We keep hearing the same thing from the fabrication shops we sell to. They weld flanges, drums and machine bases of up to 1.2 t, and they lose half the day turning the job over with a crane. I want us to build a floor-standing tilting and rotating welding table, 1,200 mm across, that takes 1,200 kg with the job's centre of gravity 250 mm above the table and 200 mm off centre. It has to tilt from flat to 105 degrees in under a minute and turn without end at 0.05 to 0.5 rpm, at any tilt. Customers clamp with ordinary M16 T-slot gear. They weld at 500 A without a pause, and that current mustn't ruin the machine.

It should fit a 1.8 m square bay, leaving out the leads and pedal. Flat, the table can't be higher than 1.3 m or they can't load it. Upright, a job as wide as the table must clear the floor by at least 300 mm. It must stand safely with the full load before anyone has bolted it down. Keep the machine under 1.4 t so that customers' cranes can lift it. Supply is 400 V three-phase from a 16 A socket. If the power fails or somebody hits a stop, the load stays where it is, and nothing moves again until someone restarts it on purpose. The welder needs to start and stop the rotation with his hands full.

We'd sell about 60 a year at a middle price: solid, not fancy. We're a heavy steel fabrication and machining shop. At that volume there's no money for casting patterns or press tools, and a 1,200 mm disc won't go on our lathe.

---

**What the work asks of each axis**

The work weighs 1,200 × 9.81 = 11.8 kN. Rotation is hardest with the table upright: 11.8 × 0.2 = 2.35 kN m. Tilt is hardest at 105°, and its figure depends on where I put the axes.

**Where the tilt axis goes**

Clearance and loading height pull against each other. I put the table's axis 150 behind the tilt axis, so that the upright table stands 150 higher. With the tilt axis 825 above the floor, the upright table's rim clears the floor by 825 + 150 − 600 = 375. Without the offset it would be 225, which fails. The face lies 335 above the tilt axis, so it is 1,160 high when level.

At 105° the work's centre of gravity can be 656 ahead of the tilt axis, which gives 7.7 kN m. The table adds about 1.1 and the cradle an estimated 0.4: 9.2 kN m in all. The front pads reach 817 ahead, so the work stays over its feet without anchors.

**Choices of layout**

| Choice | Taken | Weighed | Why it loses |
|---|---|---|---|
| Support | cradle between two uprights | one column beside the table | about 1,900 kg × 9.81 × 0.6 m = 11 kN m in one bearing and column |
| Tilt | pinion and toothed sector | screw jack on a 300 mm crank | over 105° its lever falls to 0.61 × 300 at the ends, where the load peaks: 50 kN against 31 kN at the teeth |
| Tilt reducer | behind a 98:13 gear | directly on the trunnion | it would have to give 9.2 kN m instead of 1.27 |
| Table bearing | slewing ring | central shaft in two bearings | it needs two bored seats and a gear wheel of its own; the ring brings bearing and teeth in one piece |

**Tilt drive**

Module 6 with 98 and 13 teeth gives 333 centres. The tooth force is 9.2 / 0.294 = 31 kN along the pitch circle, or 34.5 kN square to the flank. The 13-tooth pinion is shifted outward by 0.25 of a module at a 25° pressure angle, and the sector inward by as much.

- Need at the reducer: 9.2 / (7.54 × 0.96) = 1.27 kN m. The double worm unit is rated 1.4.
- Speed: 1,420 / (500 × 7.54) = 0.38 rpm, so 105° takes 46 s.
- The 1.1 kW motor could overload the gears. Its inverter limits the reducer to 2.0 kN m, or 14.5 kN m at the cradle.
- A 16 N m spring brake holds the motor when power goes.

The 60 mm trunnions run in 70 mm long bronze bushes. In work the left one carries up to about 11 kN of weight and 33 kN of tooth force. Added straight, that is 44,000 / (60 × 70) = 10.5 MPa.

**If a limit switch fails**

A 49.8 mm pin through the left upright runs in a curved groove in the sector, and meets its ends 2° beyond each switch. Drive and weight together press on it with (14.5 + 9.2) / 0.23 = 103 kN. The load's middle is 16 from the upright, so bending is 136 MPa. The shock of the stopping rotor may raise the force to about 160 kN, an estimate still to be tested. The pin's seat therefore has 6 mm deep bevel welds.

**Turning without end**

The ring has 49 inner teeth of module 5, driven by a 17-tooth pinion. Need at the gearbox: 2.35 / (2.88 × 0.96) = 0.85 kN m, against 1.1 rated. With 900:1 in the worm boxes, full motor speed gives 0.55 rpm, and the inverter sets the range. The 60:1 output stage locks itself, but hammering can make a loaded worm creep, so this motor has a 16 N m spring brake too. With 1.25 A for each brake the 24 V controls draw 2.85 A, too much for a 2.5 A fuse, so theirs is 4 A.

**500 A past the balls**

An endless turn rules out a fixed cable. A 45 mm brass collector hangs from the hub through the ring, and two 32 × 50 brushes bear on it: 500 / 32 cm² = 16 A/cm². A 120 mm² cable leads to an insulated stud on the rear wall. A second 120 mm² lead bonds the cradle to the frame, in case someone clamps his return to the frame; 500 A without a pause would overheat one of 35 mm².

**Pieces and how we make them**

Sixty a year means cutting, welding and machining. Seats that must line up are bored after welding.

| Piece | Material | Process and what it asks |
|---|---|---|
| Legs, cross members, stringer | S235 | sawn hollow section, 76.2 high throughout, so the base is flat |
| Uprights, 85 wide | S235 | laser-cut 7.94 plates and straps, welded into a box |
| Trunnion, pinion and stop seats | S355 | turned rings, welded in, then bored |
| Cradle walls, ribs, deck, floor | S235 | laser-cut, welded; the floor's gearbox face is milled afterwards |
| Cheeks, ring seat | S235 | plasma-cut thick plate, faced and bored after welding |
| Sector | 42CrMo4 | sawn, milled, hobbed; working teeth induction hardened |
| Trunnions, pinion shafts | 42CrMo4 | turned, pinion teeth hobbed, hardened, ground |
| Bushes | phosphor bronze | turned, pressed in |
| Table, 35 thick | S355 | plasma-cut, then faced and slotted on the gantry mill, as the lathe can't swing it |
| Hub | C45 | turned, drilled |
| Collector | brass | turned |
| Control box, door | DC01 | laser-cut, folded, powder coated |

The table has four T-slots, 18 wide, with 14 mm lips and 9 mm of plate below them. Its underside is faced too, to sit square on the hub and pass the current.

Bought: both reducers and motors, slewing ring, rolling bearings, brush set, limit switches, inverters and switchgear.

**Cables and controls**

Four cables for the motors and limit switches leave the box on the left upright and run through pipes welded to the frame. The rotation motor's cable hangs in a free loop between a clip on the base and one under the cradle.

The pendant has a speed knob, run, halt and tilt buttons and a second stop. A pedal also runs the rotation, and a socket takes the lead of a switch on a torch boom. Either stop button, or a power cut, drops the main contactor and closes both brakes. Nothing runs until the start button is pressed and a new command is given.

**Assembly and service**

1. Weld the frame, bore its seats and press in the bushes.
2. Fit the tilt shaft from inside, slide the reducer on to it and shim its feet into line.
3. Build the cradle with sector, rotation drive and ring; lower it into mesh.
4. Push the trunnions out into the bushes from inside, then fit the stop pin.
5. Lower on the hub and table; fit brushes, box and cables.

The control box covers most of the outer pinion bearing, and comes off on four screws.

**Check against the brief**

| Target | Verdict |
|---|---|
| 1,200 kg, 250 up and 200 off centre | missed until the tilt teeth are wider; reducers at 91% (tilt) and 77% (rotation) of rating, before bearing friction; the rotation teeth carry 2.35 / 0.1225 = 19 kN, and their life and root strength must be worked out before release; full-load test to come |
| 0 to 105° in under a minute | met, 46 s |
| Endless, 0.05 to 0.5 rpm | top speed met; motor cooling at the slowest speed to be tested |
| M16 T-slot gear | fits; the 14 mm lips are thinner than a standard slot's, so full clamping force is to be tested |
| 500 A without a pause | missed if the return is clamped to the frame, as nothing yet shows it; on its own stud, brushes rated 500 A, heating to be tested |
| 1.8 m square bay | met, 1,563 wide over box and hooks, 1,568 long; the wider tilt teeth will take some of the 237 left in width |
| Face under 1.3 m | met, 1,160 |
| 300 clear when upright | met, 375; at 105° the rim is at 304, and taller work comes lower |
| Stands unanchored | met: at 105° the work's centre is 161 behind the pads' front edge |
| Under 1.4 t | estimated 1,230 kg without the wider tilt teeth; to be weighed with them |
| 400 V, 16 A socket | met, 5.5 A |
| Holds and stays off after a stop | staying off is provided, by the start button; holding isn't shown until the tilt teeth are wider and the rotation teeth worked out, as the brakes hold through them. The load puts 9,200 / (500 × 7.54) = 2.4 N m on the tilt brake and 2,350 / (900 × 2.88) = 0.9 on the other, against 16 each; both to be tested at full load |
| Hands-free start and stop | met, by pedal |
| Middle price | not costed; bought parts and shop hours at 60 a year must be priced before release |

Weak spots, and what must change:

- The tilt teeth see an estimated 1,340 MPa at full load, and 1,700 with load factors, against an endurance limit near 1,160. Their life at full load is limited, but a sector tooth is loaded only once a stroke and a pinion tooth two or three times. A broken tooth drops the load, so sector and pinion must be widened until a life and root-strength sum for the expected strokes holds with margin. The sector has only 7 mm to the upright, so the frame must grow by as much; this costs weight and width. The number of strokes, the teeth's width and the wider frame have still to be worked out.
- A return clamp on the frame still sends current through the slewing ring. A current relay on the cradle's bonding lead must drop the main contactor and sound a horn, so that the wrong clamp shows at once, even when the table is at rest. The current at which it trips, its place and its wiring to the box have still to be worked out.
- Both gear trains rely on their inverters' torque limits being set correctly. A wrong limit could break a gear under load, so both are password-locked, and we check them on every machine before its first load. They lie within 5% of what the reducers bear for moments, on estimated worm efficiencies, so on the first machine we measure the torque itself at both reducers, before the first full-load test.
- Lifting needs a spreader beam, or the slings foul the table. We are to supply one with each machine, but it isn't in the model yet; its length and section must be settled first.

The model that follows doesn't have the wider tilt teeth, the current relay with its horn or the spreader beam. I won't release it for building until all three are in it, and the rotation teeth and the price are worked out.

design.py (build123d, millimetres) builds the pieces and their assembly, and ends with product, the parts list, where each made piece names the folder of its shop programs. Part 1 of 4:

FILE: design.py
"""Two-axis tilting welding positioner, 1.2 t, with a 1200 mm table."""

import math

from build123d import *


# Stock plate
SHEET, PANEL = 1.52, 1.9
T3, T5, T8, T10, T12, T16, T19, T25, T32, T38, T51 = 2.66, 4.76, 7.94, 9.53, 12.7, 15.88, 19.05, 25.4, 31.75, 38.1, 50.8
# Metric coarse threads: pitch, clearance hole, socket head's diameter, key size
THREADS = {3: (0.5, 3.4, 5.5, 2.5), 4: (0.7, 4.5, 7, 3), 6: (1, 6.6, 10, 5), 8: (1.25, 9, 13, 6), 10: (1.5, 11, 16, 8), 12: (1.75, 13.5, 18, 10), 16: (2, 17.5, 24, 14)}
KEYWAYS = {12: (5, 3.3), 18: (7, 4.4)}  # DIN 6885, by the key's width: depth in the shaft and in the hub
FIT = 0.05  # play of a spigot or a running fit
PRESS, TIGHT = 0.08, 0.02  # interference of a pressed bush, and of a rolling bearing
SLIP, PILOT_PLAY, SPIGOT_PLAY = 0.02, 0.1, 0.2  # play of a shaft in a keyed hub, of the hub in the slewing ring, and of the table on its hub
BUSH_PLAY = 0.15  # as bored; pressing the bush in takes about half of it
SHIM = 2  # nominal; the shims under the tilt reducer and behind the bushes are picked to suit the welded frame
LEAD_IN = 1
RELIEF_W, RELIEF_DEPTH = 2, 0.5  # run-out for the grinding wheel at a shoulder
SKIM, PROUD = 1.4, 2  # what facing takes off a plate, and how far a face that is cut after welding stands clear of its neighbours
TOOLING_D = 9  # holes by which a plate is held
CIRCLIP_T, CIRCLIP_SLOT, CIRCLIP_DEPTH, CIRCLIP_LAND = 2, 2.15, 1.5, 5  # DIN 471, on shafts of 50 and 55

# Axes
AXIS_H = 825  # tilt axis above the floor
TABLE_Y = 150  # table axis behind the tilt axis
FACE_Z = 335  # table face above the tilt axis
TILT, TURN = 21, 10.5
TILT_MAX, OVERRUN = 105, 2  # the limit switches end the tilt at 0 and TILT_MAX; the hard stops lie OVERRUN beyond them

# Base
BASE_HALF = 650
LEG_W, TUBE_H, TUBE_WALL, CROSS_W = 203.2, 76.2, 4.76, 152.4
BASE_TOP = T16 + TUBE_H
LEG_X, LEG_INNER = BASE_HALF - LEG_W / 2, BASE_HALF - LEG_W
FRONT_CROSS_Y, REAR_CROSS_Y = -57, 510  # front faces
LEG_REAR, LEG_KNEE, NOSE_MITRE = REAR_CROSS_Y + CROSS_W, -680, 60
LEG_TOE = LEG_KNEE - TUBE_H * math.tan(math.radians(NOSE_MITRE))
NOSE_W, NOSE_L = 200, 143
CAP_W, CAP_H, VENT_D = 200, 73, 8  # end caps, and the vents of the welded hollows
STRINGER_X = -215
STRINGER_L = REAR_CROSS_Y - FRONT_CROSS_Y - CROSS_W
PAD_W, PAD_L, PAD_X = 255, 215, 568
PAD_YS = (-710, -5, 555)
ANCHOR_D, ANCHORS = 18, [(106, -50), (106, 50)]

# Uprights
UPRIGHT_W, UPRIGHT_TOP = 85, 910
UPRIGHT_INNER = BASE_HALF - UPRIGHT_W
FOOT_Y, NOSE_Y, NOSE_Z = 25, -60, 765
UPRIGHT_REAR = 650
STRAP_W, STRAP_R = UPRIGHT_W - 2 * T8, 12
LEAN = math.degrees(math.atan2(FOOT_Y - NOSE_Y, NOSE_Z - BASE_TOP))
SEAT_D, PINION_SEAT_D, STOP_SEAT_D, SEAT_PLAY, WELD_CHAMFER = 98, 124, 70, 0.4, 2.5  # seats, welded in their chamfers and dressed flush
COVER_PCD, COVER_SCREWS, COVER_THREAD = 84, 4, 14
WALL_Y, WALL_H, WALL_LIP, WALL_R = 610, 800, 60, 6  # top of the rear wall
RETURN_X, RETURN_Z, RETURN_D = -170, 740, 24  # welding return terminal
BOND_X, BOND_Z = -380, 770  # the frame's end of the cradle's bonding lead
HOOK_YS, HOOK_Z = (20, 580), 655
HOOK_REACH, HOOK_H, HOOK_THROAT, HOOK_TIP, HOOK_DROP = 72, 110, 22, 24, 54

# Pedestal
REDUCER_X, REDUCER_Z = -362, 355  # middle of the tilt reducer's feet
PEDESTAL_FRONT, PEDESTAL_SIDE = 53, -200
PEDESTAL_REAR = 528
PEDESTAL_W, PEDESTAL_L = UPRIGHT_INNER + PEDESTAL_SIDE, PEDESTAL_REAR - PEDESTAL_FRONT
BED_W, BED_L, FOOT_SHIM = 262, 320, 50
BED_T, BED_RAW, BED_HOLES = T19 - SKIM, 80, [(-88, 0), (88, 0)]  # the bed is faced under the feet, beyond BED_RAW from its middle
PEDESTAL_H = REDUCER_Z - SHIM - BED_T - T12 - BASE_TOP

# Cable pipes: one-inch pipe along the feet of the left upright and the pedestal, half-inch conduit to the limit switches
PIPE_D, PIPE_WALL, PIPE_SHORT = 33.7, 3.2, 25  # two pipes end PIPE_SHORT before the pedestal's corner
FOOT_PIPE_L, FRONT_PIPE_L, SIDE_PIPE_L = 90, 280, 385
FOOT_PIPE_Y = FOOT_Y - PIPE_D / 2 * math.tan(math.radians(45 + LEAN / 2))  # in the corner between the leg and the upright's leaning front
PIPE_Z = BASE_TOP + PIPE_D / 2
CONDUIT_D, CONDUIT_WALL, CONDUIT_L, CONDUIT_X, CONDUIT_Z = 21.3, 2.8, 125, -538, 160
LYING_CONDUIT_Y = 90
REAR_CONDUIT_Y, REAR_CONDUIT_Z = 500, 560

# Tilt gears: 25 degree involute, the pinion shifted out and the sector in
TILT_MODULE, SECTOR_TEETH, TILT_TEETH, TILT_PRESSURE, TILT_SHIFT = 6, 98, 13, 25, 0.25
BACKLASH, ROOT_R, SECTOR_ROOT_R = 0.2, 2.5, 2.1
TILT_CENTRES = TILT_MODULE * (SECTOR_TEETH + TILT_TEETH) / 2
SECTOR_R = TILT_MODULE * (SECTOR_TEETH / 2 + 1 - TILT_SHIFT)
SECTOR_T = T51  # the width of its teeth; the web is left as thick
SECTOR_TOP = 82  # the flat ends in the root between two teeth
SECTOR_COLUMNS, SECTOR_ROWS = (-92, 100, 200), (8, 58)
SECTOR_BOLTS = [(y, z) for y in SECTOR_COLUMNS for z in SECTOR_ROWS]
SECTOR_PINS = [(y, sum(SECTOR_ROWS) / 2) for y in SECTOR_COLUMNS[::2]]  # one on each side of the trunnion
SECTOR_PIN_D, SECTOR_PIN_L, SECTOR_PIN_WALL = 16, 60, 3  # slotted spring pins ISO 8752
STRIKER_SCREWS, STRIKER_FROM, STRIKER_TO, STRIKER_W, STRIKER_THREAD = (230, 260), 215, 337, 38, 14
TILT_FACE, TILT_SHAFT_D, TILT_COLLAR_D, TILT_KEY = 55, 60, 64, (18, 11, 140)  # the pinion is cut on its shaft; key DIN 6885 A
PINION_X, PINION_SHOULDER_X = -560, -567  # outer ends of the teeth and of the bearing's shoulder
PINION_JOURNAL_D, PINION_BEARING_D, PINION_BEARING_W = 55, 100, 31  # sealed spherical roller bearing BS2-2211-2RS; its outer ring floats in the upright
GUARD_HALF, GUARD_DEPTH, GUARD_SIDE, GUARD_NOSE, GUARD_FOOT, GUARD_R = 57, 66, 35, 62, 92, 3  # from the pinion's axis; the sides end under 6 from the sector's tips
GUARD_SCREWS, GUARD_HOLE = [(-10, -80), (-10, 80)], 70

# Hard stop: a pin through the left upright runs in a curved groove in the sector's outer face, and meets its two ends
STOP_R, STOP_ANGLE = 230, -25  # the pin's place, from the tilt axis
STOP_BORE, STOP_PLAY, STOP_REACH, STOP_TAIL = 50, 0.2, 25, 16  # the pin stands STOP_REACH out of the upright's inner side, and STOP_TAIL out of its outer side
STOP_WELD = 6  # depth of the bevel welds round its seat, which is bored after welding
STOP_GROOVE_W, STOP_GROOVE_DEPTH = 52, 20
STOP_PIN_D = STOP_BORE - STOP_PLAY
STOP_SLACK = math.degrees((STOP_GROOVE_W - STOP_PIN_D) / 2 / STOP_R)
STOP_GROOVE_FROM, STOP_GROOVE_TO = STOP_ANGLE - TILT_MAX - OVERRUN + STOP_SLACK, STOP_ANGLE + OVERRUN - STOP_SLACK
KEEPER_L, KEEPER_W, KEEPER_BITE, KEEPER_SLOT, KEEPER_SCREWS = 100, 30, 7, 8.2, [(-35, 0), (35, 0)]  # an axle keeper, which lies in a groove of the pin

# Tilt reducer, a WP double worm unit
WP_WORM_Z, WP_OUT_Z, WP_FIRST, WP_FIRST_Y, WP_FLANGE_X = 120, 255, 80, 200, 130
WP_FOOT_W, WP_FOOT_L, WP_FOOT_H, WP_LENGTH = 225, 55, 33, 278
WP_HALF_W, WP_HALF_L, WP_SLEEVE = 57, 130, 112
WP_BOLTS = [(x, y) for x in (-88, 88) for y in (-112, 112)]
WP_RATIOS = (25, 20)  # first and second stage
PINION_Z = REDUCER_Z + WP_OUT_Z
REDUCER_Y = math.sqrt(TILT_CENTRES**2 - (AXIS_H - PINION_Z) ** 2)
MESH_ANGLE = math.degrees(math.atan2(PINION_Z - AXIS_H, REDUCER_Y))
GUARD_PLAN = Location((REDUCER_Y, PINION_Z), (0, 0, MESH_ANGLE + 180))

# Cradle, from the tilt axis with the table level
CRADLE_HALF, CRADLE_FRONT, CRADLE_BOTTOM = 558, -135, -20
CRADLE_REAR = 2 * TABLE_Y - CRADLE_FRONT
CRADLE_LEFT = SECTOR_T - CRADLE_HALF  # the face that the sector bears on
CRADLE_W = CRADLE_HALF - CRADLE_LEFT - PROUD
CRADLE_IN = CRADLE_REAR - CRADLE_FRONT - 2 * T10
DECK_LIP, LOBE_R = 15, 70
ARCH_X, ARCH_W, ARCH_H, ARCH_R = 335, 140, 85, 40  # opening in the walls above the rotation motor
FLOOR_LEFT, FLOOR_RIGHT = -100, 250
FLOOR_FACED, FLOOR_DRAINS = (-70, 120), [(x, y) for x in (-60, 120) for y in (-255, 255)]  # the band under the gearbox's flange
FLOOR_FACE = CRADLE_BOTTOM - PROUD
CHEEK_FACED, CHEEK_HOLES = SECTOR_TOP + 4, [(y, 150) for y in (-80, 150, 380)]  # the left cheek is faced for the sector up to CHEEK_FACED
SPOT_FACE_D, CHEEK_CLEAR = 116, 61  # the sector's bore alone locates the left trunnion, which passes clear through its cheek
PIN_D, PIN_FLANGE_D, PIN_FLANGE_T, PIN_PCD, PIN_SCREWS, PIN_END, PIN_FILLET = 60, 112, 14, 86, 6, 640, 1
BUSH_D, BUSH_L, BUSH_FLANGE_D, BUSH_FLANGE_T, GROOVE_Z, GROOVE_W, GROOVE_DEPTH = 70, 70, 90, 4.5, 30, 4, 1
CHEEK_LEFT_X, CHEEK_RIGHT_X = CRADLE_LEFT - SKIM + T25, CRADLE_HALF - T25  # inner faces
PIN_LEFT_X, PIN_RIGHT_X = CHEEK_LEFT_X - SKIM, CHEEK_RIGHT_X + SKIM

# Table
TABLE_D, TABLE_T, CENTRE_HOLE = 1200, 35, 25  # faced on both sides: the bright underside sets it square on the hub and passes the welding current
SLOT_W, SLOT_UNDER, SLOT_UNDER_H, SLOT_DEPTH, SLOT_FROM, SLOTS = 18, 30, 12, 26, 220, 4  # T-slots to DIN 650 size 18, for M16 bolts
SETTING_RINGS, RING_DEPTH = (400, 600, 800, 1000), 0.8
COUNTERBORE_D, COUNTERBORE_DEPTH = 26, 17.5
HUB_D, HUB_T, SPIGOT_D, SPIGOT_H, SPIGOT_RECESS, PILOT_H = 340, 12, 200, 5, 5.5, 6

# Slewing ring 013.25.355 with inner teeth
RING_OD, RING_RACE, RING_PILOT, RING_H, RING_STEP, RING_BALL = 448, 355, 262, 70, 10, 25
RING_OUTER_PCD, RING_INNER_PCD, RING_SCREWS = 412, 298, 20
TURN_MODULE, RING_TEETH, TURN_TEETH = 5, 49, 17
TURN_CENTRES = TURN_MODULE * (RING_TEETH - TURN_TEETH) / 2
HUB_Z = FACE_Z - TABLE_T - HUB_T
RING_Z = HUB_Z - RING_H
RING_SEAT_D, RECESS, RECESS_ID = 470, 8, 350
GREASE_AT, GREASE_THREAD = (-126, 0), 8  # a nipple under the seat feeds the ring's teeth
DRAINS = [(60, -105), (60, 105)]  # old grease leaves here, away from the brushes
SEAT_TOP = RING_Z + RECESS
DECK_Z = SEAT_TOP - T32
CRADLE_H = DECK_Z - CRADLE_BOTTOM

# Rotation drive: two RV worm boxes under the cradle's floor
RV_CENTRES, RV_FIRST, RV_FIRST_X, RV_MID, RV_INPUT = 110, 63, 243, -87, 80
RV_SPIGOT, RV_BORE, RV_HALF = 130, 42, 77
RV_BOLTS = [(x, y) for x in (-130, 130) for y in (-45, 95)]
RV_RATIOS = (15, 60)  # the output stage locks itself
SHAFT_D, JOURNAL_D, TURN_KEY = 49, 50, (12, 8, 140)  # the pinion is cut on its shaft; key DIN 6885 A
BEARING_D, BEARING_W = 90, 28  # sealed spherical roller bearing BS2-2210-2RS; its outer ring floats in the ring seat
TURN_FACE, TURN_BOSS_D, TURN_BOSS_H = 48, 58, 4
END_WASHER_D, END_WASHER_T, END_GAP, SHAFT_THREAD = 72, 8, 2, 22  # each pinion shaft ends short of its sleeve, so that the washer clamps
RV_Z = FLOOR_FACE + RV_MID

# Motors, IEC frame 90 with a B5 flange
MOTOR_FLANGE, MOTOR_FLANGE_T, MOTOR_PCD, MOTOR_SPIGOT, MOTOR_SHAFT = 200, 12, 165, 130, 24
MOTOR_FINS, MOTOR_SHIELD, MOTOR_COWL = (-188, -52), -230, 52
MOTOR_BODY, MOTOR_OCTAGON, MOTOR_FLAT = 160, 170, 102
TERMINAL_BOX, TERMINAL_Z, TERMINAL_TOP = 98, -105, 135
BRAKE_L = 52

# Welding return
COLLECTOR_D, COLLECTOR_L, COLLECTOR_SEAT, COLLECTOR_HOLE, COLLECTOR_THREAD = 45, 260, 4, 50, 25
SEAL_D, SEAL_W, SEAL_DEPTH = 55, 7, 7.5  # a lip seal on the collector keeps the teeth's grease from the brushes
BRUSH_Z, BRUSH_W, BRUSH_H, BRUSH_L, BRUSH_YS = 85, 32, 50, 50, (-27, 27)
WINDOW_W, WINDOW_H = 96, 128
INSULATOR_W, INSULATOR_H, INSULATOR_WINDOW = 200, 160, (46, 118)
INSULATOR_SCREWS = [(y, z) for y in (-86, 86) for z in (-60, 60)]
HOLDER_W, HOLDER_H, HOLDER_T, HOLDER_BOSS, PIGTAIL_X = 136, 130, 8, 26, -60
HOLDER_SCREWS = [(y, z) for y in (-33, 33) for z in (-50, 50)]
RETURN_LUG = (28, 5, 13, 22, 70)  # on the return cable and the bonding lead: palm's width and thickness, hole, barrel, length
CRADLE_BOND = (-10, 53)  # the cradle's end of its bonding lead, in the cradle's y and z
HOLDER_X = FLOOR_LEFT - T10 - T12
SPRING_L = -HOLDER_X - COLLECTOR_D / 2 - BRUSH_L

# Clips at both ends of the rotation motor's cable loop
CLIP_X, CLIP_Y, BASE_CLIP_X = 165, -80, 135
CLIP_REACH, CLIP_H, CLIP_T, CLIP_THREAD = 16, 6.2, 2, 8

# Limit switches. Their roller levers can be set on their shafts
LEVER_L, LEVER_THROW, ROLLER_D, TRIP_Y = 35, 25, 18, 328
SWITCH_SCREWS = [(-10.5, -16), (10.5, -72)]  # the 21 x 56 pattern of the 8104 body
SWITCH_PAD_W, SWITCH_PAD_L, SWITCH_PAD_Y = 36, 76, -44
TRIP_Z = SECTOR_TOP - ROLLER_D / 2
FRONT_PIVOT = Vector(-TRIP_Y, TRIP_Z).rotate(Axis.Z, TILT_MAX) + Vector(0, AXIS_H - LEVER_L)
REAR_SWITCH = Location((TRIP_Y + LEVER_L, AXIS_H + TRIP_Z), (0, 0, 90 - LEVER_THROW))

# Control box, in its own frame: x toward the machine's front, y up, z out to the door
BOX_W, BOX_H, BOX_D, BOX_R, BOX_RIM = 400, 525, 162, 1.5, 18
BOX_Y, BOX_Z, BOX_GAP = 295, 360, 20
CORNER_GAP, CORNER_RELIEF = 0.2, 0.8
BOX_SCREWS = [(x, y) for x in (-160, 160) for y in (-235, 235)]
GLANDS = [(y, z) for z in (122, 82) for y in (-174, -214)]  # y and z on the front side
BOOM_SOCKET = (-210, 42)
MAINS_GLAND, PENDANT_SOCKET, PEDAL_SOCKET = (-225, 45), (-120, 45), (-170, 45)  # rear side
ISOLATOR_AT, LAMP_AT, START_AT, STOP_AT = (-120, 85), (-55, 85), (-5, 85), (55, 85)  # x and z on the top, over 600 above the floor
GLAND_D, CONTROL_D = 20, 22  # entry threads; 22 mm controls to IEC 60947-5-1
DOOR_PLAY, DOOR_FLANGE, LOCK_D, LOCK_X, HINGE_D, HINGE_YS = 2.5, 15, 19, 160, 10, (-170, 170)
GASKET_W, GASKET_T, GASKET_SHUT = 10, 4, 2.7  # foam strip, free and as squeezed on the box's rim
LOCK_SEAL_T, LOCK_SEAL_SHUT = 1, 0.8  # rubber washer under the lock's head
DOOR_Z = BOX_D + GASKET_SHUT + SHEET
DOOR_W, DOOR_H = BOX_W + 2 * (DOOR_PLAY + SHEET), BOX_H + 2 * (DOOR_PLAY + SHEET)
HINGE_X = -(BOX_W + HINGE_D) / 2
HINGE_Z = DOOR_Z - DOOR_FLANGE - math.sqrt((HINGE_D / 2) ** 2 - (HINGE_X + DOOR_W / 2) ** 2)
# Inside of the box
PLATE_W, PLATE_H, PLATE_POST = 340, 430, 12
PLATE_POSTS = [(x, y) for x in (-155, 155) for y in (-200, 200)]
PLATE_TOP = PLATE_POST + PANEL
POST_HOLE, CARD_POST_HOLE, CLINCH_HOLE = 8.75, 4.2, 5.4
RAIL_L, RAIL_X, RAIL_YS, RAIL_SCREWS = 300, 10, (135, -150), (-140, 140)  # top-hat rail TH 35 to IEC 60715
SUPPLY_H = 125
INVERTERS, INVERTER_SCREWS = [(-120, -20), (-26, -20)], [(-33, -66), (33, 66)]  # rotation, tilt
CARD_AT, CARD_W, CARD_H, CARD_T, CARD_POST, CARD_PLUG_H = (96, -25), 140, 100, 1.6, 12, 8
CARD_HOLES = [(x, y) for x in (-65, 65) for y in (-45, 45)]
CARD_PLUGS = {"supply": (47, 43), "contactor": (28, 43), "tilt": (-1, 43), "turn": (-39, 43), "pendant": (-31, -43), "pedal": (6, -43), "limits": (24, -41), "boom": (48, -43)}
EARTH_AT, BOND_AT, DOOR_EARTH_AT = (100, -240), (-100, -245), (-165, 120)  # studs of the incoming earth, of the straps to frame and door, and on the door
MOTOR_CABLE, SIGNAL_CABLE, LIMIT_CABLE, RETURN_CABLE, PIGTAIL = 10, 8, 6, 20, 10
COIL_R = 140  # the spare length of the pendant's and the pedal's leads lies in coils behind the machine

BOTTOM = (Align.CENTER, Align.CENTER, Align.MIN)
CUT = Mode.SUBTRACT
SIDES = (-1, 1)


# ---------------------------------------------------------------- features
def rod(axis, at, d, start, end, mode=Mode.ADD):
    """A cylinder along "X", "Y" or "Z" from start to end; at gives the two other coordinates."""
    origin = [*at]
    origin.insert("XYZ".index(axis), min(start, end))
    with Locations(Plane(origin, z_dir=getattr(Axis, axis).direction)):
        Cylinder(d / 2, abs(end - start), align=BOTTOM, mode=mode)


def block(xs, ys, zs, mode=Mode.ADD):
    """A box between two values of each coordinate."""
    with Locations((min(xs), min(ys), min(zs))):
        Box(*(abs(b - a) for a, b in (xs, ys, zs)), align=Align.MIN, mode=mode)


def hexagon(origin, direction, across, height, mode=Mode.ADD):
    """A hexagon prism, sized across its flats."""
    extrude(Plane(origin, z_dir=direction) * Face(Wire.make_polygon(circle_of(across / math.cos(math.pi / 6), 6))), amount=height, dir=direction, mode=mode)


def turned(profile, mode=Mode.ADD):
    """Revolves a closed profile of (radius, z) points about Z."""
    revolve(Face(Wire.make_polygon([(r, 0, z) for r, z in profile])), Axis.Z, mode=mode)


def circle_of(pcd, count, start=0):
    return [(pcd / 2 * math.cos(a), pcd / 2 * math.sin(a)) for a in (math.radians(start + 360 * k / count) for k in range(count))]


def drilled(points, d, start, end):
    """Plain holes along Z."""
    with Locations(*[(x, y, start) for x, y in points]):
        Cylinder(d / 2, end - start, align=BOTTOM, mode=CUT)


def lead_in(at, d, z, into, size=LEAD_IN):
    """Chamfers the mouth at z of a bore that runs along +Z (1) or -Z (-1)."""
    with Locations(Plane((*at, z), z_dir=(0, 0, into))):
        Cone(d / 2 + size, d / 2 - size, 2 * size, align=BOTTOM, mode=CUT)


def drill_depth(size, depth):
    """The full-diameter depth of the core hole under a blind thread."""
    return depth + 3 * THREADS[size][0]


def blind_thread(origin, into, size, depth):
    """A blind tapped hole: thread, core hole and the drill's point."""
    core, deep = size - THREADS[size][0], drill_depth(size, depth)
    with Locations(Plane(origin, z_dir=into)):
        Cylinder(size / 2, depth, align=BOTTOM, mode=CUT)
        Cylinder(core / 2, deep, align=BOTTOM, mode=CUT)
        with Locations((0, 0, deep)):
            Cone(core / 2, 0, core / 2 * math.tan(math.radians(20)), align=BOTTOM, mode=CUT)


def key_face(d, z, key):
    """The floor of a parallel key's seat on the +X side of a shaft along Z; key: width, height, length."""
    width, _, length = key
    with BuildSketch(Plane((d / 2 - KEYWAYS[width][0], 0, z), x_dir=(0, 1, 0), z_dir=(1, 0, 0))) as floor:
        SlotOverall(length, width, rotation=90)
    return floor.sketch


def keyed_bore(d, half, key):
    """The bore of a hollow output along Z, with its keyway on +X."""
    rod("Z", (0, 0), d, -half, half, CUT)
    block((0, d / 2 + KEYWAYS[key[0]][1]), (-key[0] / 2, key[0] / 2), (-half, half), CUT)


def gear_face(module, teeth, shift=0.0, thinned=BACKLASH, tip=None, root=None, root_r=ROOT_R, angle=20):
    """The outline of an involute spur gear, with a tooth on +X."""
    pressure, pitch = math.radians(angle), module * teeth / 2
    base, tip, root = pitch * math.cos(pressure), tip or pitch + module * (1 + shift), root or pitch - module * (1.25 - shift)
    slope = lambda r: math.acos(base / max(r, base))
    involute = lambda a: math.tan(a) - a
    half = lambda r: (math.pi / 2 + 2 * shift * math.tan(pressure)) / teeth - thinned / (2 * pitch) + involute(pressure) - involute(slope(r))
    point = lambda r, a: Vector(r * math.cos(a), r * math.sin(a))
    foot = root + root_r * (1 - math.sin(slope(root)))  # where the root's fillet meets the flank
    toe = half(foot) + root_r * math.cos(slope(root)) / (root + root_r)
    low, step, edges = max(base, foot), 2 * math.pi / teeth, []
    radii = [low + (tip - low) * (k / 5) ** 1.5 for k in range(6)]
    for middle in (k * step for k in range(teeth)):
        for side in SIDES:
            edges.append(Edge.make_spline([point(r, middle + side * half(r)) for r in radii]))
            edges.append(Edge.make_tangent_arc(point(root, middle + side * toe), point(1, middle + side * (toe - math.pi / 2)), point(foot, middle + side * half(foot))))
            if foot < base:
                edges.append(Edge.make_line(point(foot, middle + side * half(foot)), point(base, middle + side * half(base))))
        edges.append(Edge.make_three_point_arc(point(tip, middle - half(tip)), point(tip, middle), point(tip, middle + half(tip))))
        edges.append(Edge.make_three_point_arc(point(root, middle + toe), point(root, middle + step / 2), point(root, middle + step - toe)))
    return Face(Wire.combine(edges)[0])


def ring_groove(d, low, high, depth):
    """A square groove in a shaft of diameter d along Z."""
    turned([(d / 2 - depth, low), (d / 2 + 1, low), (d / 2 + 1, high), (d / 2 - depth, high)], CUT)


def plain_plate(width, length, thickness, corner=0, holes=()):
    """A rectangular plate about its middle; holes: (points, diameter)."""
    with BuildPart() as plate:
        with BuildSketch():
            RectangleRounded(width, length, corner) if corner else Rectangle(width, length)
        extrude(amount=thickness)
        for points, d in holes:
            drilled(points, d, 0, thickness)
    return plate.part


def box_tube(width, start, end):
    """Rectangular hollow section along Y."""
    with BuildPart() as tube:
        with BuildSketch(Plane.XZ.offset(-start)):
            RectangleRounded(width, TUBE_H, 2 * TUBE_WALL)
            RectangleRounded(width - 2 * TUBE_WALL, TUBE_H - 2 * TUBE_WALL, TUBE_WALL, mode=CUT)
        extrude(amount=start - end)
    return tube.part


def bent_section(plane, corners, thickness, radius):
    """The section of a folded sheet that lies to the left of the line through the corners."""
    points = [Vector(p) for p in corners]
    normals = [(b - a).normalized().rotate(Axis.Z, 90) for a, b in zip(points, points[1:])]
    other = [p + (m + n) * thickness / (1 + m.dot(n)) for p, m, n in zip(points, [normals[0], *normals], [*normals, normals[-1]])]
    turns_left = [m.cross(n).Z > 0 for m, n in zip(normals, normals[1:])]
    with BuildSketch(plane) as section:
        with BuildLine():
            FilletPolyline(*points, radius=[radius + thickness * left for left in turns_left])
            FilletPolyline(*other, radius=[radius + thickness * (not left) for left in turns_left])
            Line(points[0], other[0])
            Line(points[-1], other[-1])
        make_face()
    return section.sketch


# ---------------------------------------------------------------- frame
def make_leg():
    with BuildPart() as leg:
        add(box_tube(LEG_W, LEG_TOE, LEG_REAR))
        split(bisect_by=Plane((0, LEG_KNEE, TUBE_H / 2), z_dir=Vector(0, 1, 0).rotate(Axis.X, -NOSE_MITRE)))
    return leg.part


def make_cross_member():
    with BuildPart() as member:
        add(box_tube(CROSS_W, -LEG_INNER, LEG_INNER))
        rod("X", (CLIP_REACH - BASE_CLIP_X, 0), 4, 0, CROSS_W, CUT)  # thread for a cable clip, and vent
    return member.part


def make_stringer():
    with BuildPart() as stringer:
        add(box_tube(TUBE_H, 0, STRINGER_L))
        drilled([(0, STRINGER_L / 2)], VENT_D, -TUBE_H, 0)
    return stringer.part


def make_nose_plate():
    return plain_plate(NOSE_W, NOSE_L, T5, 3)


def make_end_cap():
    return plain_plate(CAP_W, CAP_H, T5, 8, [([(0, -22)], VENT_D)])


def make_foot_pad():
    return plain_plate(PAD_W, PAD_L, T16, 8, [(ANCHORS, ANCHOR_D)])


def upright_side(seats, *tapped):
    """A side plate in the machine's y and z; seats: (point, diameter); tapped: (points, thread)."""
    with BuildPart() as side:
        with BuildSketch():
            Polygon((FOOT_Y, BASE_TOP), (UPRIGHT_REAR, BASE_TOP), (UPRIGHT_REAR, UPRIGHT_TOP), (NOSE_Y, UPRIGHT_TOP), (NOSE_Y, NOSE_Z), align=None)
        extrude(amount=T8)
        for at, d in seats:
            drilled([at], d + SEAT_PLAY, 0, T8)
        for points, size in tapped:
            drilled(points, size, 0, T8)
    return side.part


TRUNNION_AT, PINION_AT = (0, AXIS_H), (REDUCER_Y, PINION_Z)
STOP_PIN_AT = (STOP_R * math.cos(math.radians(STOP_ANGLE)), AXIS_H + STOP_R * math.sin(math.radians(STOP_ANGLE)))
LEFT_SEATS = [(TRUNNION_AT, SEAT_D), (PINION_AT, PINION_SEAT_D), (STOP_PIN_AT, STOP_SEAT_D)]
KEEPER_AT = (STOP_PIN_AT[0], STOP_PIN_AT[1] + STOP_BORE / 2 - KEEPER_BITE + KEEPER_W / 2)
KEEPER_TAPS = [(KEEPER_AT[0] + y, KEEPER_AT[1] + z) for y, z in KEEPER_SCREWS]
BOX_TAPS = [(BOX_Y - x, BOX_Z + y) for x, y in BOX_SCREWS]
SWITCH_TAPS = [tuple((REAR_SWITCH * Pos(p)).position)[:2] for p in SWITCH_SCREWS]
GUARD_TAPS = [tuple((GUARD_PLAN * Pos(p)).position)[:2] for p in GUARD_SCREWS]


def make_upright_side():
    return upright_side([(TRUNNION_AT, SEAT_D)])


def make_box_side():
    return upright_side(LEFT_SEATS, (BOX_TAPS + KEEPER_TAPS, 8))


def make_switch_side():
    return upright_side(LEFT_SEATS, (SWITCH_TAPS, 4), (GUARD_TAPS, 6))


def make_front_strap():
    """Stands on +X as it does on the machine's z; the nose lies flat."""
    section = bent_section(Plane.XZ, [(BASE_TOP - NOSE_Z, FOOT_Y - NOSE_Y), (0, 0), (UPRIGHT_TOP - NOSE_Z, 0)], T8, STRAP_R)
    with BuildPart() as strap:
        extrude(section, amount=STRAP_W / 2, both=True)
    return strap.part


def make_top_strap():
    return plain_plate(STRAP_W, UPRIGHT_REAR - NOSE_Y - 2 * T8, T8)


def make_rear_strap():
    length = UPRIGHT_TOP - BASE_TOP
    return plain_plate(STRAP_W, length, T8, holes=[([(0, 25 - length / 2)], VENT_D)])


def upright_seat(outside, inside, weld=WELD_CHAMFER):
    r, bore = outside / 2, inside / 2
    with BuildPart() as seat:
        turned([(bore + 1, 0), (r - weld, 0), (r, weld), (r, UPRIGHT_W - weld), (r - weld, UPRIGHT_W), (bore + 1, UPRIGHT_W), (bore, UPRIGHT_W - 1), (bore, 1)])
    return seat.part


def make_pinion_seat():
    return upright_seat(PINION_SEAT_D, PINION_BEARING_D)


def make_stop_seat():
    return upright_seat(STOP_SEAT_D, STOP_BORE, STOP_WELD)


def make_stop_pin():
    """The upright's outer side is on z = 0."""
    r, tip = STOP_PIN_D / 2, -UPRIGHT_W - STOP_REACH
    with BuildPart() as pin:
        turned([(0, tip), (r - 1, tip), (r, tip + 1), (r, STOP_TAIL - 1), (r - 1, STOP_TAIL), (0, STOP_TAIL)])
        ring_groove(STOP_PIN_D, 0, KEEPER_SLOT, KEEPER_BITE + STOP_PLAY)
    return pin.part


def make_stop_keeper():
    return plain_plate(KEEPER_L, KEEPER_W, T8, 4, [(KEEPER_SCREWS, THREADS[8][1])])


def make_trunnion_seat():
    with BuildPart() as seat:
        add(upright_seat(SEAT_D, BUSH_D))
        for x, y in circle_of(COVER_PCD, COVER_SCREWS, 45):
            blind_thread((x, y, UPRIGHT_W), (0, 0, -1), 6, COVER_THREAD)
    return seat.part


def make_bush():
    r, bore, flange = (BUSH_D + PRESS) / 2, (PIN_D + BUSH_PLAY) / 2, BUSH_FLANGE_D / 2
    with BuildPart() as bush:
        turned([(bore + 1, -BUSH_FLANGE_T), (flange - 0.5, -BUSH_FLANGE_T), (flange, 0.5 - BUSH_FLANGE_T), (flange, 0), (r, 0), (r, BUSH_L - 2), (r - 0.7, BUSH_L), (bore + 1, BUSH_L), (bore, BUSH_L - 1), (bore, 1 - BUSH_FLANGE_T)])
        rod("Z", (0, 0), PIN_D + 2 * GROOVE_DEPTH, GROOVE_Z, GROOVE_Z + GROOVE_W, CUT)  # grease grooves: round the bore, and along its top from the cover to the flange
        block((0, PIN_D / 2 + GROOVE_DEPTH), (-GROOVE_W / 2, GROOVE_W / 2), (-BUSH_FLANGE_T, BUSH_L), CUT)
    return bush.part


def make_trunnion_cover():
    with BuildPart() as cover:
        Cylinder(SEAT_D / 2, T5, align=BOTTOM)
        drilled(circle_of(COVER_PCD, COVER_SCREWS, 45), THREADS[6][1], 0, T5)
        drilled([(0, 0)], 6, 0, T5)  # grease nipple
    return cover.part


def make_rear_wall():
    """The wall lies flat with its foot on y = 0; the lip rises."""
    section = bent_section(Plane.YZ, [(0, 0), (WALL_H, 0), (WALL_H, WALL_LIP)], T5, WALL_R)
    with BuildPart() as wall:
        extrude(section, amount=UPRIGHT_INNER, both=True)
        drilled([(RETURN_X, RETURN_Z - BASE_TOP)], RETURN_D + 0.5, 0, T5)
        drilled([(BOND_X, BOND_Z - BASE_TOP)], THREADS[12][1], 0, T5)
    return wall.part


def make_hook():
    throat = HOOK_REACH - HOOK_TIP - HOOK_THROAT
    with BuildPart() as hook:
        with BuildSketch():
            with BuildLine():
                Polyline((throat, -35), (throat, -75), (0, -HOOK_H), (0, 0), (HOOK_REACH - 22, 0))
                RadiusArc((HOOK_REACH - 22, 0), (HOOK_REACH, -22), 22)
                Line((HOOK_REACH, -22), (HOOK_REACH, HOOK_TIP / 2 - HOOK_DROP))
                ThreePointArc((HOOK_REACH, HOOK_TIP / 2 - HOOK_DROP), (HOOK_REACH - HOOK_TIP / 2, -HOOK_DROP), (HOOK_REACH - HOOK_TIP, HOOK_TIP / 2 - HOOK_DROP))
                Line((HOOK_REACH - HOOK_TIP, HOOK_TIP / 2 - HOOK_DROP), (HOOK_REACH - HOOK_TIP, -35))
                ThreePointArc((HOOK_REACH - HOOK_TIP, -35), (throat + HOOK_THROAT / 2, HOOK_THROAT / 2 - 35), (throat, -35))
            make_face()
        extrude(amount=T16)
    return hook.part


def make_pedestal_wall():
    return plain_plate(PEDESTAL_W, PEDESTAL_H, T8)


def make_pedestal_side():
    return plain_plate(PEDESTAL_L - 2 * T8, PEDESTAL_H, T8)


PEDESTAL_MIDDLE = (PEDESTAL_SIDE - PEDESTAL_W / 2, PEDESTAL_FRONT + PEDESTAL_L / 2)


def make_pedestal_top():
    clear = [(REDUCER_X + x - PEDESTAL_MIDDLE[0], REDUCER_Y + y - PEDESTAL_MIDDLE[1]) for x, y in WP_BOLTS]
    return plain_plate(PEDESTAL_W, PEDESTAL_L, T12, holes=[(clear, 22)])


def make_reducer_bed():
    with BuildPart() as bed:
        add(plain_plate(BED_W, BED_L, T19, 4, [(WP_BOLTS, 16), (BED_HOLES, TOOLING_D)]))
        for side in SIDES:
            block((-BED_W, BED_W), (side * BED_RAW, side * BED_L), (BED_T, T19), CUT)
    return bed.part


def make_switch_pad():
    return plain_plate(SWITCH_PAD_W, SWITCH_PAD_L, T16, 3, [([(x, y - SWITCH_PAD_Y) for x, y in SWITCH_SCREWS], 4)])


def make_pinion_guard():
    """Its face on z = 0 and its feet toward +Z; +X points to the sector."""
    foot, root = GUARD_DEPTH - T3, GUARD_HALF - GUARD_R - T3 - CORNER_GAP
    hat = [(-GUARD_FOOT, foot), (-GUARD_HALF, foot), (-GUARD_HALF, 0), (GUARD_HALF, 0), (GUARD_HALF, foot), (GUARD_FOOT, foot)]
    across = bent_section(Plane.YZ.offset(-root), hat, T3, GUARD_R)
    along = bent_section(Plane.XZ, [(-GUARD_HALF, foot), (-GUARD_HALF, 0), (GUARD_NOSE, 0)], T3, GUARD_R)
    with BuildPart() as guard:
        extrude(across, amount=root + GUARD_SIDE, dir=(1, 0, 0))
        extrude(along, amount=root, both=True)
        drilled([(0, 0)], GUARD_HOLE, 0, T3)
        drilled(GUARD_SCREWS, THREADS[6][1], foot, GUARD_DEPTH)
    return guard.part


def pipe(d, wall, length):
    with BuildPart() as tube:
        Cylinder(d / 2, length, align=BOTTOM)
        drilled([(0, 0)], d - 2 * wall, 0, length)
    return tube.part


def make_conduit():
    return pipe(CONDUIT_D, CONDUIT_WALL, CONDUIT_L)


def make_foot_pipe():
    return pipe(PIPE_D, PIPE_WALL, FOOT_PIPE_L)


def make_front_pipe():
    return pipe(PIPE_D, PIPE_WALL, FRONT_PIPE_L)


def make_side_pipe():
    return pipe(PIPE_D, PIPE_WALL, SIDE_PIPE_L)


# ---------------------------------------------------------------- cradle
DECK_X = CRADLE_HALF - CRADLE_W / 2
FLOOR_X = (FLOOR_LEFT + FLOOR_RIGHT) / 2
CHEEK_FRONT = CRADLE_FRONT + T10
PIN_HOLES = circle_of(PIN_PCD, PIN_SCREWS, 30)


def make_deck():
    return plain_plate(CRADLE_W, CRADLE_REAR - CRADLE_FRONT + 2 * DECK_LIP, T12, 5, [([(-DECK_X, 0)], RING_SEAT_D + 0.4)])


def make_cradle_wall():
    with BuildPart() as wall:
        with BuildSketch():
            Rectangle(CRADLE_W, CRADLE_H)
            with Locations((ARCH_X - DECK_X, -CRADLE_H / 2)):
                RectangleRounded(ARCH_W, 2 * ARCH_H, ARCH_R, mode=CUT)
        extrude(amount=T10)
    return wall.part


def cheek_plate(bore):
    """In the cradle's y and z."""
    with BuildPart() as cheek:
        with BuildSketch() as outline:
            with Locations((CHEEK_FRONT, CRADLE_BOTTOM)):
                Rectangle(CRADLE_IN, CRADLE_H, align=Align.MIN)
            Circle(LOBE_R)
            fillet([v for v in outline.vertices() if abs(v.X) < LOBE_R], 20)
        extrude(amount=T25)
        drilled([(0, 0)], bore, 0, T25)
        drilled(PIN_HOLES, 10, 0, T25)
        drilled(CHEEK_HOLES, TOOLING_D, 0, T25)
    return cheek.part


def make_cheek():
    with BuildPart() as cheek:
        add(cheek_plate(PIN_D))
        drilled([(0, 0)], SPOT_FACE_D, 0, SKIM)
        lead_in((0, 0), PIN_D, SKIM, 1)
    return cheek.part


def make_sector_cheek():
    with BuildPart() as cheek:
        add(cheek_plate(CHEEK_CLEAR))
        block((CRADLE_FRONT, CRADLE_REAR), (-LOBE_R - 1, CHEEK_FACED), (0, SKIM), CUT)
        drilled([(0, 0)], SPOT_FACE_D, T25 - SKIM, T25)
        lead_in((0, 0), CHEEK_CLEAR, T25 - SKIM, -1)
        drilled(SECTOR_BOLTS, THREADS[16][1], 0, T25)
        drilled(SECTOR_PINS, SECTOR_PIN_D, 0, T25)
    return cheek.part


def make_rib():
    return plain_plate(CRADLE_IN, CRADLE_H, T10)


RIB_MIDDLE = CRADLE_BOTTOM + CRADLE_H / 2
RIB_BRUSH = BRUSH_Z - RIB_MIDDLE
RIB_TAPS = [(y, z + RIB_BRUSH) for y, z in INSULATOR_SCREWS]
RIB_BOND = (CRADLE_BOND[0] - TABLE_Y, CRADLE_BOND[1] - RIB_MIDDLE)


def make_brush_rib():
    with BuildPart() as rib:
        add(make_rib())
        with BuildSketch():
            with Locations((0, RIB_BRUSH)):
                RectangleRounded(WINDOW_W, WINDOW_H, 6)
        extrude(amount=T10, mode=CUT)
        drilled(RIB_TAPS, 8, 0, T10)
        drilled([RIB_BOND], 12, 0, T10)
    return rib.part


FLOOR_SPIGOT = (TURN_CENTRES - FLOOR_X, 0)
FLOOR_TAPS = [(x + FLOOR_SPIGOT[0], y) for x, y in RV_BOLTS]
FLOOR_CLIP = (CLIP_X + CLIP_REACH - FLOOR_X, CLIP_Y - TABLE_Y)


def make_cradle_floor():
    with BuildPart() as floor:
        add(plain_plate(FLOOR_RIGHT - FLOOR_LEFT, CRADLE_IN, T16, holes=[([FLOOR_SPIGOT], RV_SPIGOT), (FLOOR_TAPS, 12), (FLOOR_DRAINS, TOOLING_D)]))
        block((FLOOR_LEFT - FLOOR_X, FLOOR_RIGHT - FLOOR_X), FLOOR_FACED, (0, SKIM), CUT)
        blind_thread((*FLOOR_CLIP, 0), (0, 0, 1), 4, CLIP_THREAD)
        lead_in(FLOOR_SPIGOT, RV_SPIGOT, SKIM, 1)
    return floor.part


OUTER_HOLES = circle_of(RING_OUTER_PCD, RING_SCREWS, 180 / RING_SCREWS)
INNER_HOLES = circle_of(RING_INNER_PCD, RING_SCREWS)


def make_ring_seat():
    with BuildPart() as seat:
        Cylinder(RING_SEAT_D / 2, T32, align=BOTTOM)
        with BuildSketch(Plane.XY.offset(T32)):
            Circle(RING_OD / 2 + FIT)
            Circle(RECESS_ID / 2, mode=CUT)
        extrude(amount=-RECESS, mode=CUT)
        drilled(OUTER_HOLES, 16, 0, T32)
        drilled([(0, 0)], COLLECTOR_HOLE, 0, T32)
        drilled([(0, 0)], SEAL_D, T32 - SEAL_DEPTH, T32)
        lead_in((0, 0), SEAL_D, T32, -1)
        drilled(DRAINS, TOOLING_D, 0, T32)
        drilled([GREASE_AT], 6 - THREADS[6][0], 0, T32)
        drilled([GREASE_AT], 6, 0, GREASE_THREAD)
        drilled([(TURN_CENTRES, 0)], BEARING_D, 0, T32)
        lead_in((TURN_CENTRES, 0), BEARING_D, T32, -1)
    return seat.part


def trunnion(length):
    r, flange = (PIN_D - SLIP) / 2, PIN_FLANGE_D / 2
    with BuildPart() as pin:
        turned([(0, -PIN_FLANGE_T), (flange - 1, -PIN_FLANGE_T), (flange, 1 - PIN_FLANGE_T), (flange, 0), (r, 0), (r, length - 3), (r - 1.5, length), (0, length)])
        fillet(pin.edges().filter_by_position(Axis.Z, 0, 0).filter_by(GeomType.CIRCLE).sort_by(SortBy.RADIUS)[0], PIN_FILLET)
        drilled(PIN_HOLES, THREADS[10][1], -PIN_FLANGE_T, 0)
    return pin.part


def make_long_trunnion():
    return trunnion(PIN_END + PIN_LEFT_X)


def make_short_trunnion():
    return trunnion(PIN_END - PIN_RIGHT_X)


def stop_groove():
    """In the cradle's y and z."""
    with BuildSketch() as groove:
        SlotArc(Edge.make_circle(STOP_R, start_angle=STOP_GROOVE_FROM, end_angle=STOP_GROOVE_TO), STOP_GROOVE_W)
    return groove.sketch


def make_sector():
    """In the cradle's y and z, with its outer face on z = 0."""
    groove = stop_groove()
    with BuildPart() as sector:
        extrude(gear_face(TILT_MODULE, SECTOR_TEETH, -TILT_SHIFT, root_r=SECTOR_ROOT_R, angle=TILT_PRESSURE), amount=SECTOR_T, dir=(0, 0, 1))
        split(bisect_by=Plane.XZ.offset(-SECTOR_TOP))
        extrude(groove, amount=STOP_GROOVE_DEPTH, dir=(0, 0, 1), mode=CUT)
        drilled([(0, 0)], PIN_D, 0, SECTOR_T)
        lead_in((0, 0), PIN_D, SECTOR_T, -1)
        drilled(SECTOR_BOLTS, 16, 0, SECTOR_T)
        drilled(SECTOR_PINS, SECTOR_PIN_D, 0, SECTOR_T)
        for y in STRIKER_SCREWS:
            for end in (-1, 1):
                blind_thread((end * y, SECTOR_TOP, STRIKER_W / 2), (0, -1, 0), 8, STRIKER_THREAD)
    return sector.part


STRIKER_MIDDLE = (STRIKER_FROM + STRIKER_TO) / 2


def make_striker():
    return plain_plate(STRIKER_W, STRIKER_TO - STRIKER_FROM, T10, 2, [([(0, y - STRIKER_MIDDLE) for y in STRIKER_SCREWS], 10)])


TILT_COLLAR_X, TILT_SHAFT_TOP, PINION_BEARING_X = REDUCER_X - WP_SLEEVE, REDUCER_X + WP_SLEEVE - END_GAP, PINION_SHOULDER_X - PINION_BEARING_W
TILT_SHAFT_END = PINION_BEARING_X - CIRCLIP_SLOT - CIRCLIP_LAND


def make_tilt_pinion_shaft():
    """In the machine's x: journal, teeth between two collars, and the keyed seat of the reducer."""
    journal, r, collar, end, top = (PINION_JOURNAL_D + TIGHT) / 2, (TILT_SHAFT_D - SLIP) / 2, TILT_COLLAR_D / 2, TILT_SHAFT_END, TILT_SHAFT_TOP
    with BuildPart() as shaft:
        turned([(0, end), (journal - 1, end), (journal, end + 1), (journal, PINION_SHOULDER_X), (collar, PINION_SHOULDER_X), (collar, TILT_COLLAR_X), (r, TILT_COLLAR_X), (r, top - 1), (r - 1, top), (0, top)])
        ring_groove(PINION_JOURNAL_D, PINION_BEARING_X - CIRCLIP_SLOT, PINION_BEARING_X, CIRCLIP_DEPTH)
        ring_groove(PINION_JOURNAL_D, PINION_SHOULDER_X - RELIEF_W, PINION_SHOULDER_X, RELIEF_DEPTH)
        ring_groove(TILT_SHAFT_D, TILT_COLLAR_X, TILT_COLLAR_X + RELIEF_W, RELIEF_DEPTH)
        extrude(Pos(0, 0, PINION_X) * gear_face(TILT_MODULE, TILT_TEETH, TILT_SHIFT, angle=TILT_PRESSURE), amount=TILT_FACE, dir=(0, 0, 1))
        extrude(key_face(TILT_SHAFT_D, REDUCER_X, TILT_KEY), amount=TILT_KEY[1], mode=CUT)
        blind_thread((0, 0, top), (0, 0, -1), 10, SHAFT_THREAD)
    return shaft.part


# ---------------------------------------------------------------- table and rotation drive
TABLE_HOLES = circle_of(RING_INNER_PCD, RING_SCREWS, -180 / RING_SCREWS)


def make_table():
    r = TABLE_D / 2
    with BuildPart() as table:
        turned([(CENTRE_HOLE / 2, 0), (r, 0), (r, TABLE_T - 1), (r - 1, TABLE_T), (CENTRE_HOLE / 2, TABLE_T)])
        drilled([(0, 0)], SPIGOT_D, 0, SPIGOT_RECESS)
        lead_in((0, 0), SPIGOT_D, 0, 1)
        for d in SETTING_RINGS:
            turned([(d / 2 - RING_DEPTH, TABLE_T), (d / 2, TABLE_T - RING_DEPTH), (d / 2 + RING_DEPTH, TABLE_T)], CUT)
        for width, height in ((SLOT_W, SLOT_DEPTH), (SLOT_UNDER, SLOT_UNDER_H)):
            with BuildSketch(Plane.XY.offset(TABLE_T - SLOT_DEPTH)):
                with PolarLocations(r, SLOTS):
                    SlotCenterToCenter(2 * (r - SLOT_FROM) - SLOT_W, width)
            extrude(amount=height, mode=CUT)
        drilled(TABLE_HOLES, THREADS[16][1], 0, TABLE_T)
        drilled(TABLE_HOLES, COUNTERBORE_D, TABLE_T - COUNTERBORE_DEPTH, TABLE_T)
    return table.part


def make_hub():
    r, pilot, spigot, top = HUB_D / 2, (RING_PILOT - PILOT_PLAY) / 2, (SPIGOT_D - SPIGOT_PLAY) / 2, HUB_T + SPIGOT_H
    socket, hole = (COLLECTOR_D + FIT) / 2, THREADS[12][1] / 2
    with BuildPart() as hub:
        turned([(hole, COLLECTOR_SEAT - PILOT_H), (socket, COLLECTOR_SEAT - PILOT_H), (socket, -PILOT_H), (pilot - 1, -PILOT_H), (pilot, 1 - PILOT_H), (pilot, 0), (r, 0), (r, HUB_T),
                (spigot, HUB_T), (spigot, top - 1), (spigot - 1, top), (hole, top)])
        lead_in((0, 0), 2 * socket, -PILOT_H, 1)
        drilled(INNER_HOLES, THREADS[16][1], 0, HUB_T)
    return hub.part

def make_collector():
    r = COLLECTOR_D / 2
    with BuildPart() as collector:
        turned([(0, -COLLECTOR_L), (r - 2, -COLLECTOR_L), (r, 2 - COLLECTOR_L), (r, -1), (r - 1, 0), (0, 0)])
        blind_thread((0, 0, 0), (0, 0, -1), 12, COLLECTOR_THREAD)
    return collector.part


SHAFT_FOOT, SHAFT_SHOULDER, BEARING_Z, TURN_TEETH_Z = RV_Z - RV_HALF + END_GAP, RV_Z + RV_HALF, SEAT_TOP - BEARING_W, SEAT_TOP + TURN_BOSS_H
JOURNAL_Z = BEARING_Z - CIRCLIP_SLOT - CIRCLIP_LAND


def make_turn_pinion_shaft():
    """In the cradle's z: the keyed seat of the gearbox, body, journal, boss and teeth."""
    low, body, journal, boss = (RV_BORE - SLIP) / 2, SHAFT_D / 2, (JOURNAL_D + TIGHT) / 2, TURN_BOSS_D / 2
    with BuildPart() as shaft:
        turned([(0, SHAFT_FOOT), (low - 1, SHAFT_FOOT), (low, SHAFT_FOOT + 1), (low, SHAFT_SHOULDER), (body, SHAFT_SHOULDER), (body, JOURNAL_Z - 2), (journal, JOURNAL_Z), (journal, SEAT_TOP),
                (boss, SEAT_TOP), (boss, TURN_TEETH_Z), (0, TURN_TEETH_Z)])
        ring_groove(RV_BORE, SHAFT_SHOULDER - RELIEF_W, SHAFT_SHOULDER, RELIEF_DEPTH)
        ring_groove(JOURNAL_D, BEARING_Z - CIRCLIP_SLOT, BEARING_Z, CIRCLIP_DEPTH)
        ring_groove(JOURNAL_D, SEAT_TOP - RELIEF_W, SEAT_TOP, RELIEF_DEPTH)
        extrude(Pos(0, 0, TURN_TEETH_Z) * gear_face(TURN_MODULE, TURN_TEETH), amount=TURN_FACE, dir=(0, 0, 1))
        extrude(key_face(RV_BORE, RV_Z, TURN_KEY), amount=TURN_KEY[1], mode=CUT)
        blind_thread((0, 0, SHAFT_FOOT), (0, 0, 1), 10, SHAFT_THREAD)
    return shaft.part


COUNTERSINK_D = 22.4  # ISO 10642 M10


def make_end_washer():
    r, hole, sink = END_WASHER_D / 2, THREADS[10][1] / 2, COUNTERSINK_D / 2
    with BuildPart() as washer:
        turned([(hole, 0), (r, 0), (r, END_WASHER_T - 1), (r - 1, END_WASHER_T), (sink, END_WASHER_T), (hole, END_WASHER_T - sink + hole)])
    return washer.part


def make_insulator():
    with BuildPart() as plate:
        add(plain_plate(INSULATOR_W, INSULATOR_H, T12, 8, [(INSULATOR_SCREWS, THREADS[8][1]), (HOLDER_SCREWS, THREADS[6][1])]))
        with BuildSketch():
            RectangleRounded(*INSULATOR_WINDOW, 6)
        extrude(amount=T12, mode=CUT)
    return plate.part


# ---------------------------------------------------------------- control box
def tray(width, height, depth):
    """A sheet tray with four folded sides."""
    x, y, bend = width / 2, height / 2, BOX_R + SHEET
    across, along = (bent_section(plane, [(-half, depth), (-half, 0), (half, 0), (half, depth)], SHEET, BOX_R) for plane, half in ((Plane.XZ, x), (Plane.YZ, y)))
    with BuildPart() as sheet:  # the corner seams are welded shut and dressed before coating; here they are left as folded
        extrude(across, amount=y - bend - CORNER_GAP, both=True)
        extrude(along, amount=x - bend - CORNER_GAP, both=True)
        for side in SIDES:  # the sides overlap at the corners
            block((side * x, side * (x - SHEET)), (-y, y), (bend + CORNER_RELIEF, depth))
            block((SHEET + CORNER_GAP - x, x - SHEET - CORNER_GAP), (side * y, side * (y - SHEET)), (bend + CORNER_RELIEF, depth))
    return sheet.part


FRONT_HOLES = [(GLANDS, GLAND_D + 0.4), ([BOOM_SOCKET], GLAND_D + 0.4)]
REAR_HOLES = [([MAINS_GLAND, PENDANT_SOCKET, PEDAL_SOCKET], GLAND_D + 0.4)]
TOP_HOLES, CONTROL_HOLE = [ISOLATOR_AT, LAMP_AT, START_AT, STOP_AT], CONTROL_D + 0.4
BACK_HOLES = [(BOX_SCREWS, THREADS[8][1]), (PLATE_POSTS, POST_HOLE), ([EARTH_AT, BOND_AT], 6)]


def make_box():
    with BuildPart() as box:
        add(tray(BOX_W, BOX_H, BOX_D - SHEET))
        for side, holes in ((1, FRONT_HOLES), (-1, REAR_HOLES)):
            for points, d in holes:
                for at in points:
                    rod("X", at, d, side * (BOX_W / 2 - SHEET), side * BOX_W / 2, CUT)
        for at in TOP_HOLES:
            rod("Y", at, CONTROL_HOLE, BOX_H / 2 - SHEET, BOX_H / 2, CUT)
        for points, d in BACK_HOLES:
            drilled(points, d, 0, SHEET)
    return box.part


def make_box_rim():
    with BuildPart() as rim:  # the face for the door's gasket and lock
        with BuildSketch():
            RectangleRounded(BOX_W, BOX_H, 1)
            RectangleRounded(BOX_W - 2 * BOX_RIM, BOX_H - 2 * BOX_RIM, 10, mode=CUT)
        extrude(amount=SHEET)
    return rim.part


DOOR_HOLES = [((LOCK_X, 0), LOCK_D + 0.2), ((DOOR_EARTH_AT[0], -DOOR_EARTH_AT[1]), 6)]


def make_door():
    with BuildPart() as door:
        add(tray(DOOR_W, DOOR_H, DOOR_FLANGE))
        for at, d in DOOR_HOLES:
            drilled([at], d, 0, SHEET)
    return door.part


PLATE_NUTS = [(RAIL_X + x, y) for x in RAIL_SCREWS for y in RAIL_YS] + [(at[0] + x, at[1] + y) for at in INVERTERS for x, y in INVERTER_SCREWS]
CARD_POSTS = [(CARD_AT[0] + x, CARD_AT[1] + y) for x, y in CARD_HOLES]


def make_mounting_plate():
    return plain_plate(PLATE_W, PLATE_H, PANEL, 5, [(PLATE_POSTS, THREADS[6][1]), (PLATE_NUTS, CLINCH_HOLE), (CARD_POSTS, CARD_POST_HOLE)])


def make_relay_card():
    return plain_plate(CARD_W, CARD_H, CARD_T, holes=[(CARD_HOLES, 3.2)])


# ---------------------------------------------------------------- bought: reducers, motors, bearings
def make_bearing(bore, outside, width):
    with BuildPart() as bearing:
        a, b = bore / 2, outside / 2
        c, d = a + (b - a) / 4, b - (b - a) / 4
        turned([(a, 0), (c, 0), (c, 1), (d, 1), (d, 0), (b, 0), (b, width), (d, width), (d, width - 1), (c, width - 1), (c, width), (a, width)])
    return bearing.part


def make_sleeve(bore, outside, length):
    with BuildPart() as sleeve:
        Cylinder(outside / 2, length, align=BOTTOM)
        drilled([(0, 0)], bore, 0, length)
    return sleeve.part


RACE_WALL = 5.5


def make_spherical_outer(outside, width):
    with BuildPart() as ring:
        Cylinder((outside - SLIP) / 2, width, align=BOTTOM)
        with Locations((0, 0, width / 2)):
            Sphere(outside / 2 - RACE_WALL, mode=CUT)
    return ring.part


def make_spherical_inner(bore, outside, width):
    with BuildPart() as ring:  # its rollers and seals are drawn as one with it
        with Locations((0, 0, width / 2)):
            Sphere(outside / 2 - RACE_WALL - FIT)
        Cylinder(outside / 2, width, align=BOTTOM, mode=Mode.INTERSECT)
        drilled([(0, 0)], bore, 0, width)
    return ring.part


def make_circlip(d):
    """DIN 471, as it sits in its groove."""
    r = d / 2 - CIRCLIP_DEPTH
    with BuildPart() as ring:
        with BuildSketch():
            with Locations((0, 1)):
                Circle(r + 4.2)
            with Locations((0, -r - 2)):
                RectangleRounded(16, 9, 1)
            Circle(r, mode=CUT)
            Rectangle(6, d, align=(Align.CENTER, Align.MAX), mode=CUT)
        extrude(amount=CIRCLIP_T)
        drilled([(side * 5.5, -r - 3.5) for side in SIDES], 2.5, 0, CIRCLIP_T)
    return ring.part


def make_collector_seal():
    """The lip points to +Z."""
    r, rim = COLLECTOR_D / 2, SEAL_D / 2
    with BuildPart() as seal:
        turned([(r + 1.5, 0), (rim, 0), (rim, SEAL_W), (rim - 1.4, SEAL_W), (rim - 1.4, 2), (r + 2.4, 2), (r + 2.4, SEAL_W - 0.5), (r + 1.5, SEAL_W - 0.5), (r, 5), (r + 1.4, 2)])
    return seal.part


MOTOR_HOLES = circle_of(MOTOR_PCD, 4, 45)
INPUT_BEARING, INPUT_BEYOND = (35, 62, 14), 46  # 6007; the far one's distance past the wheel
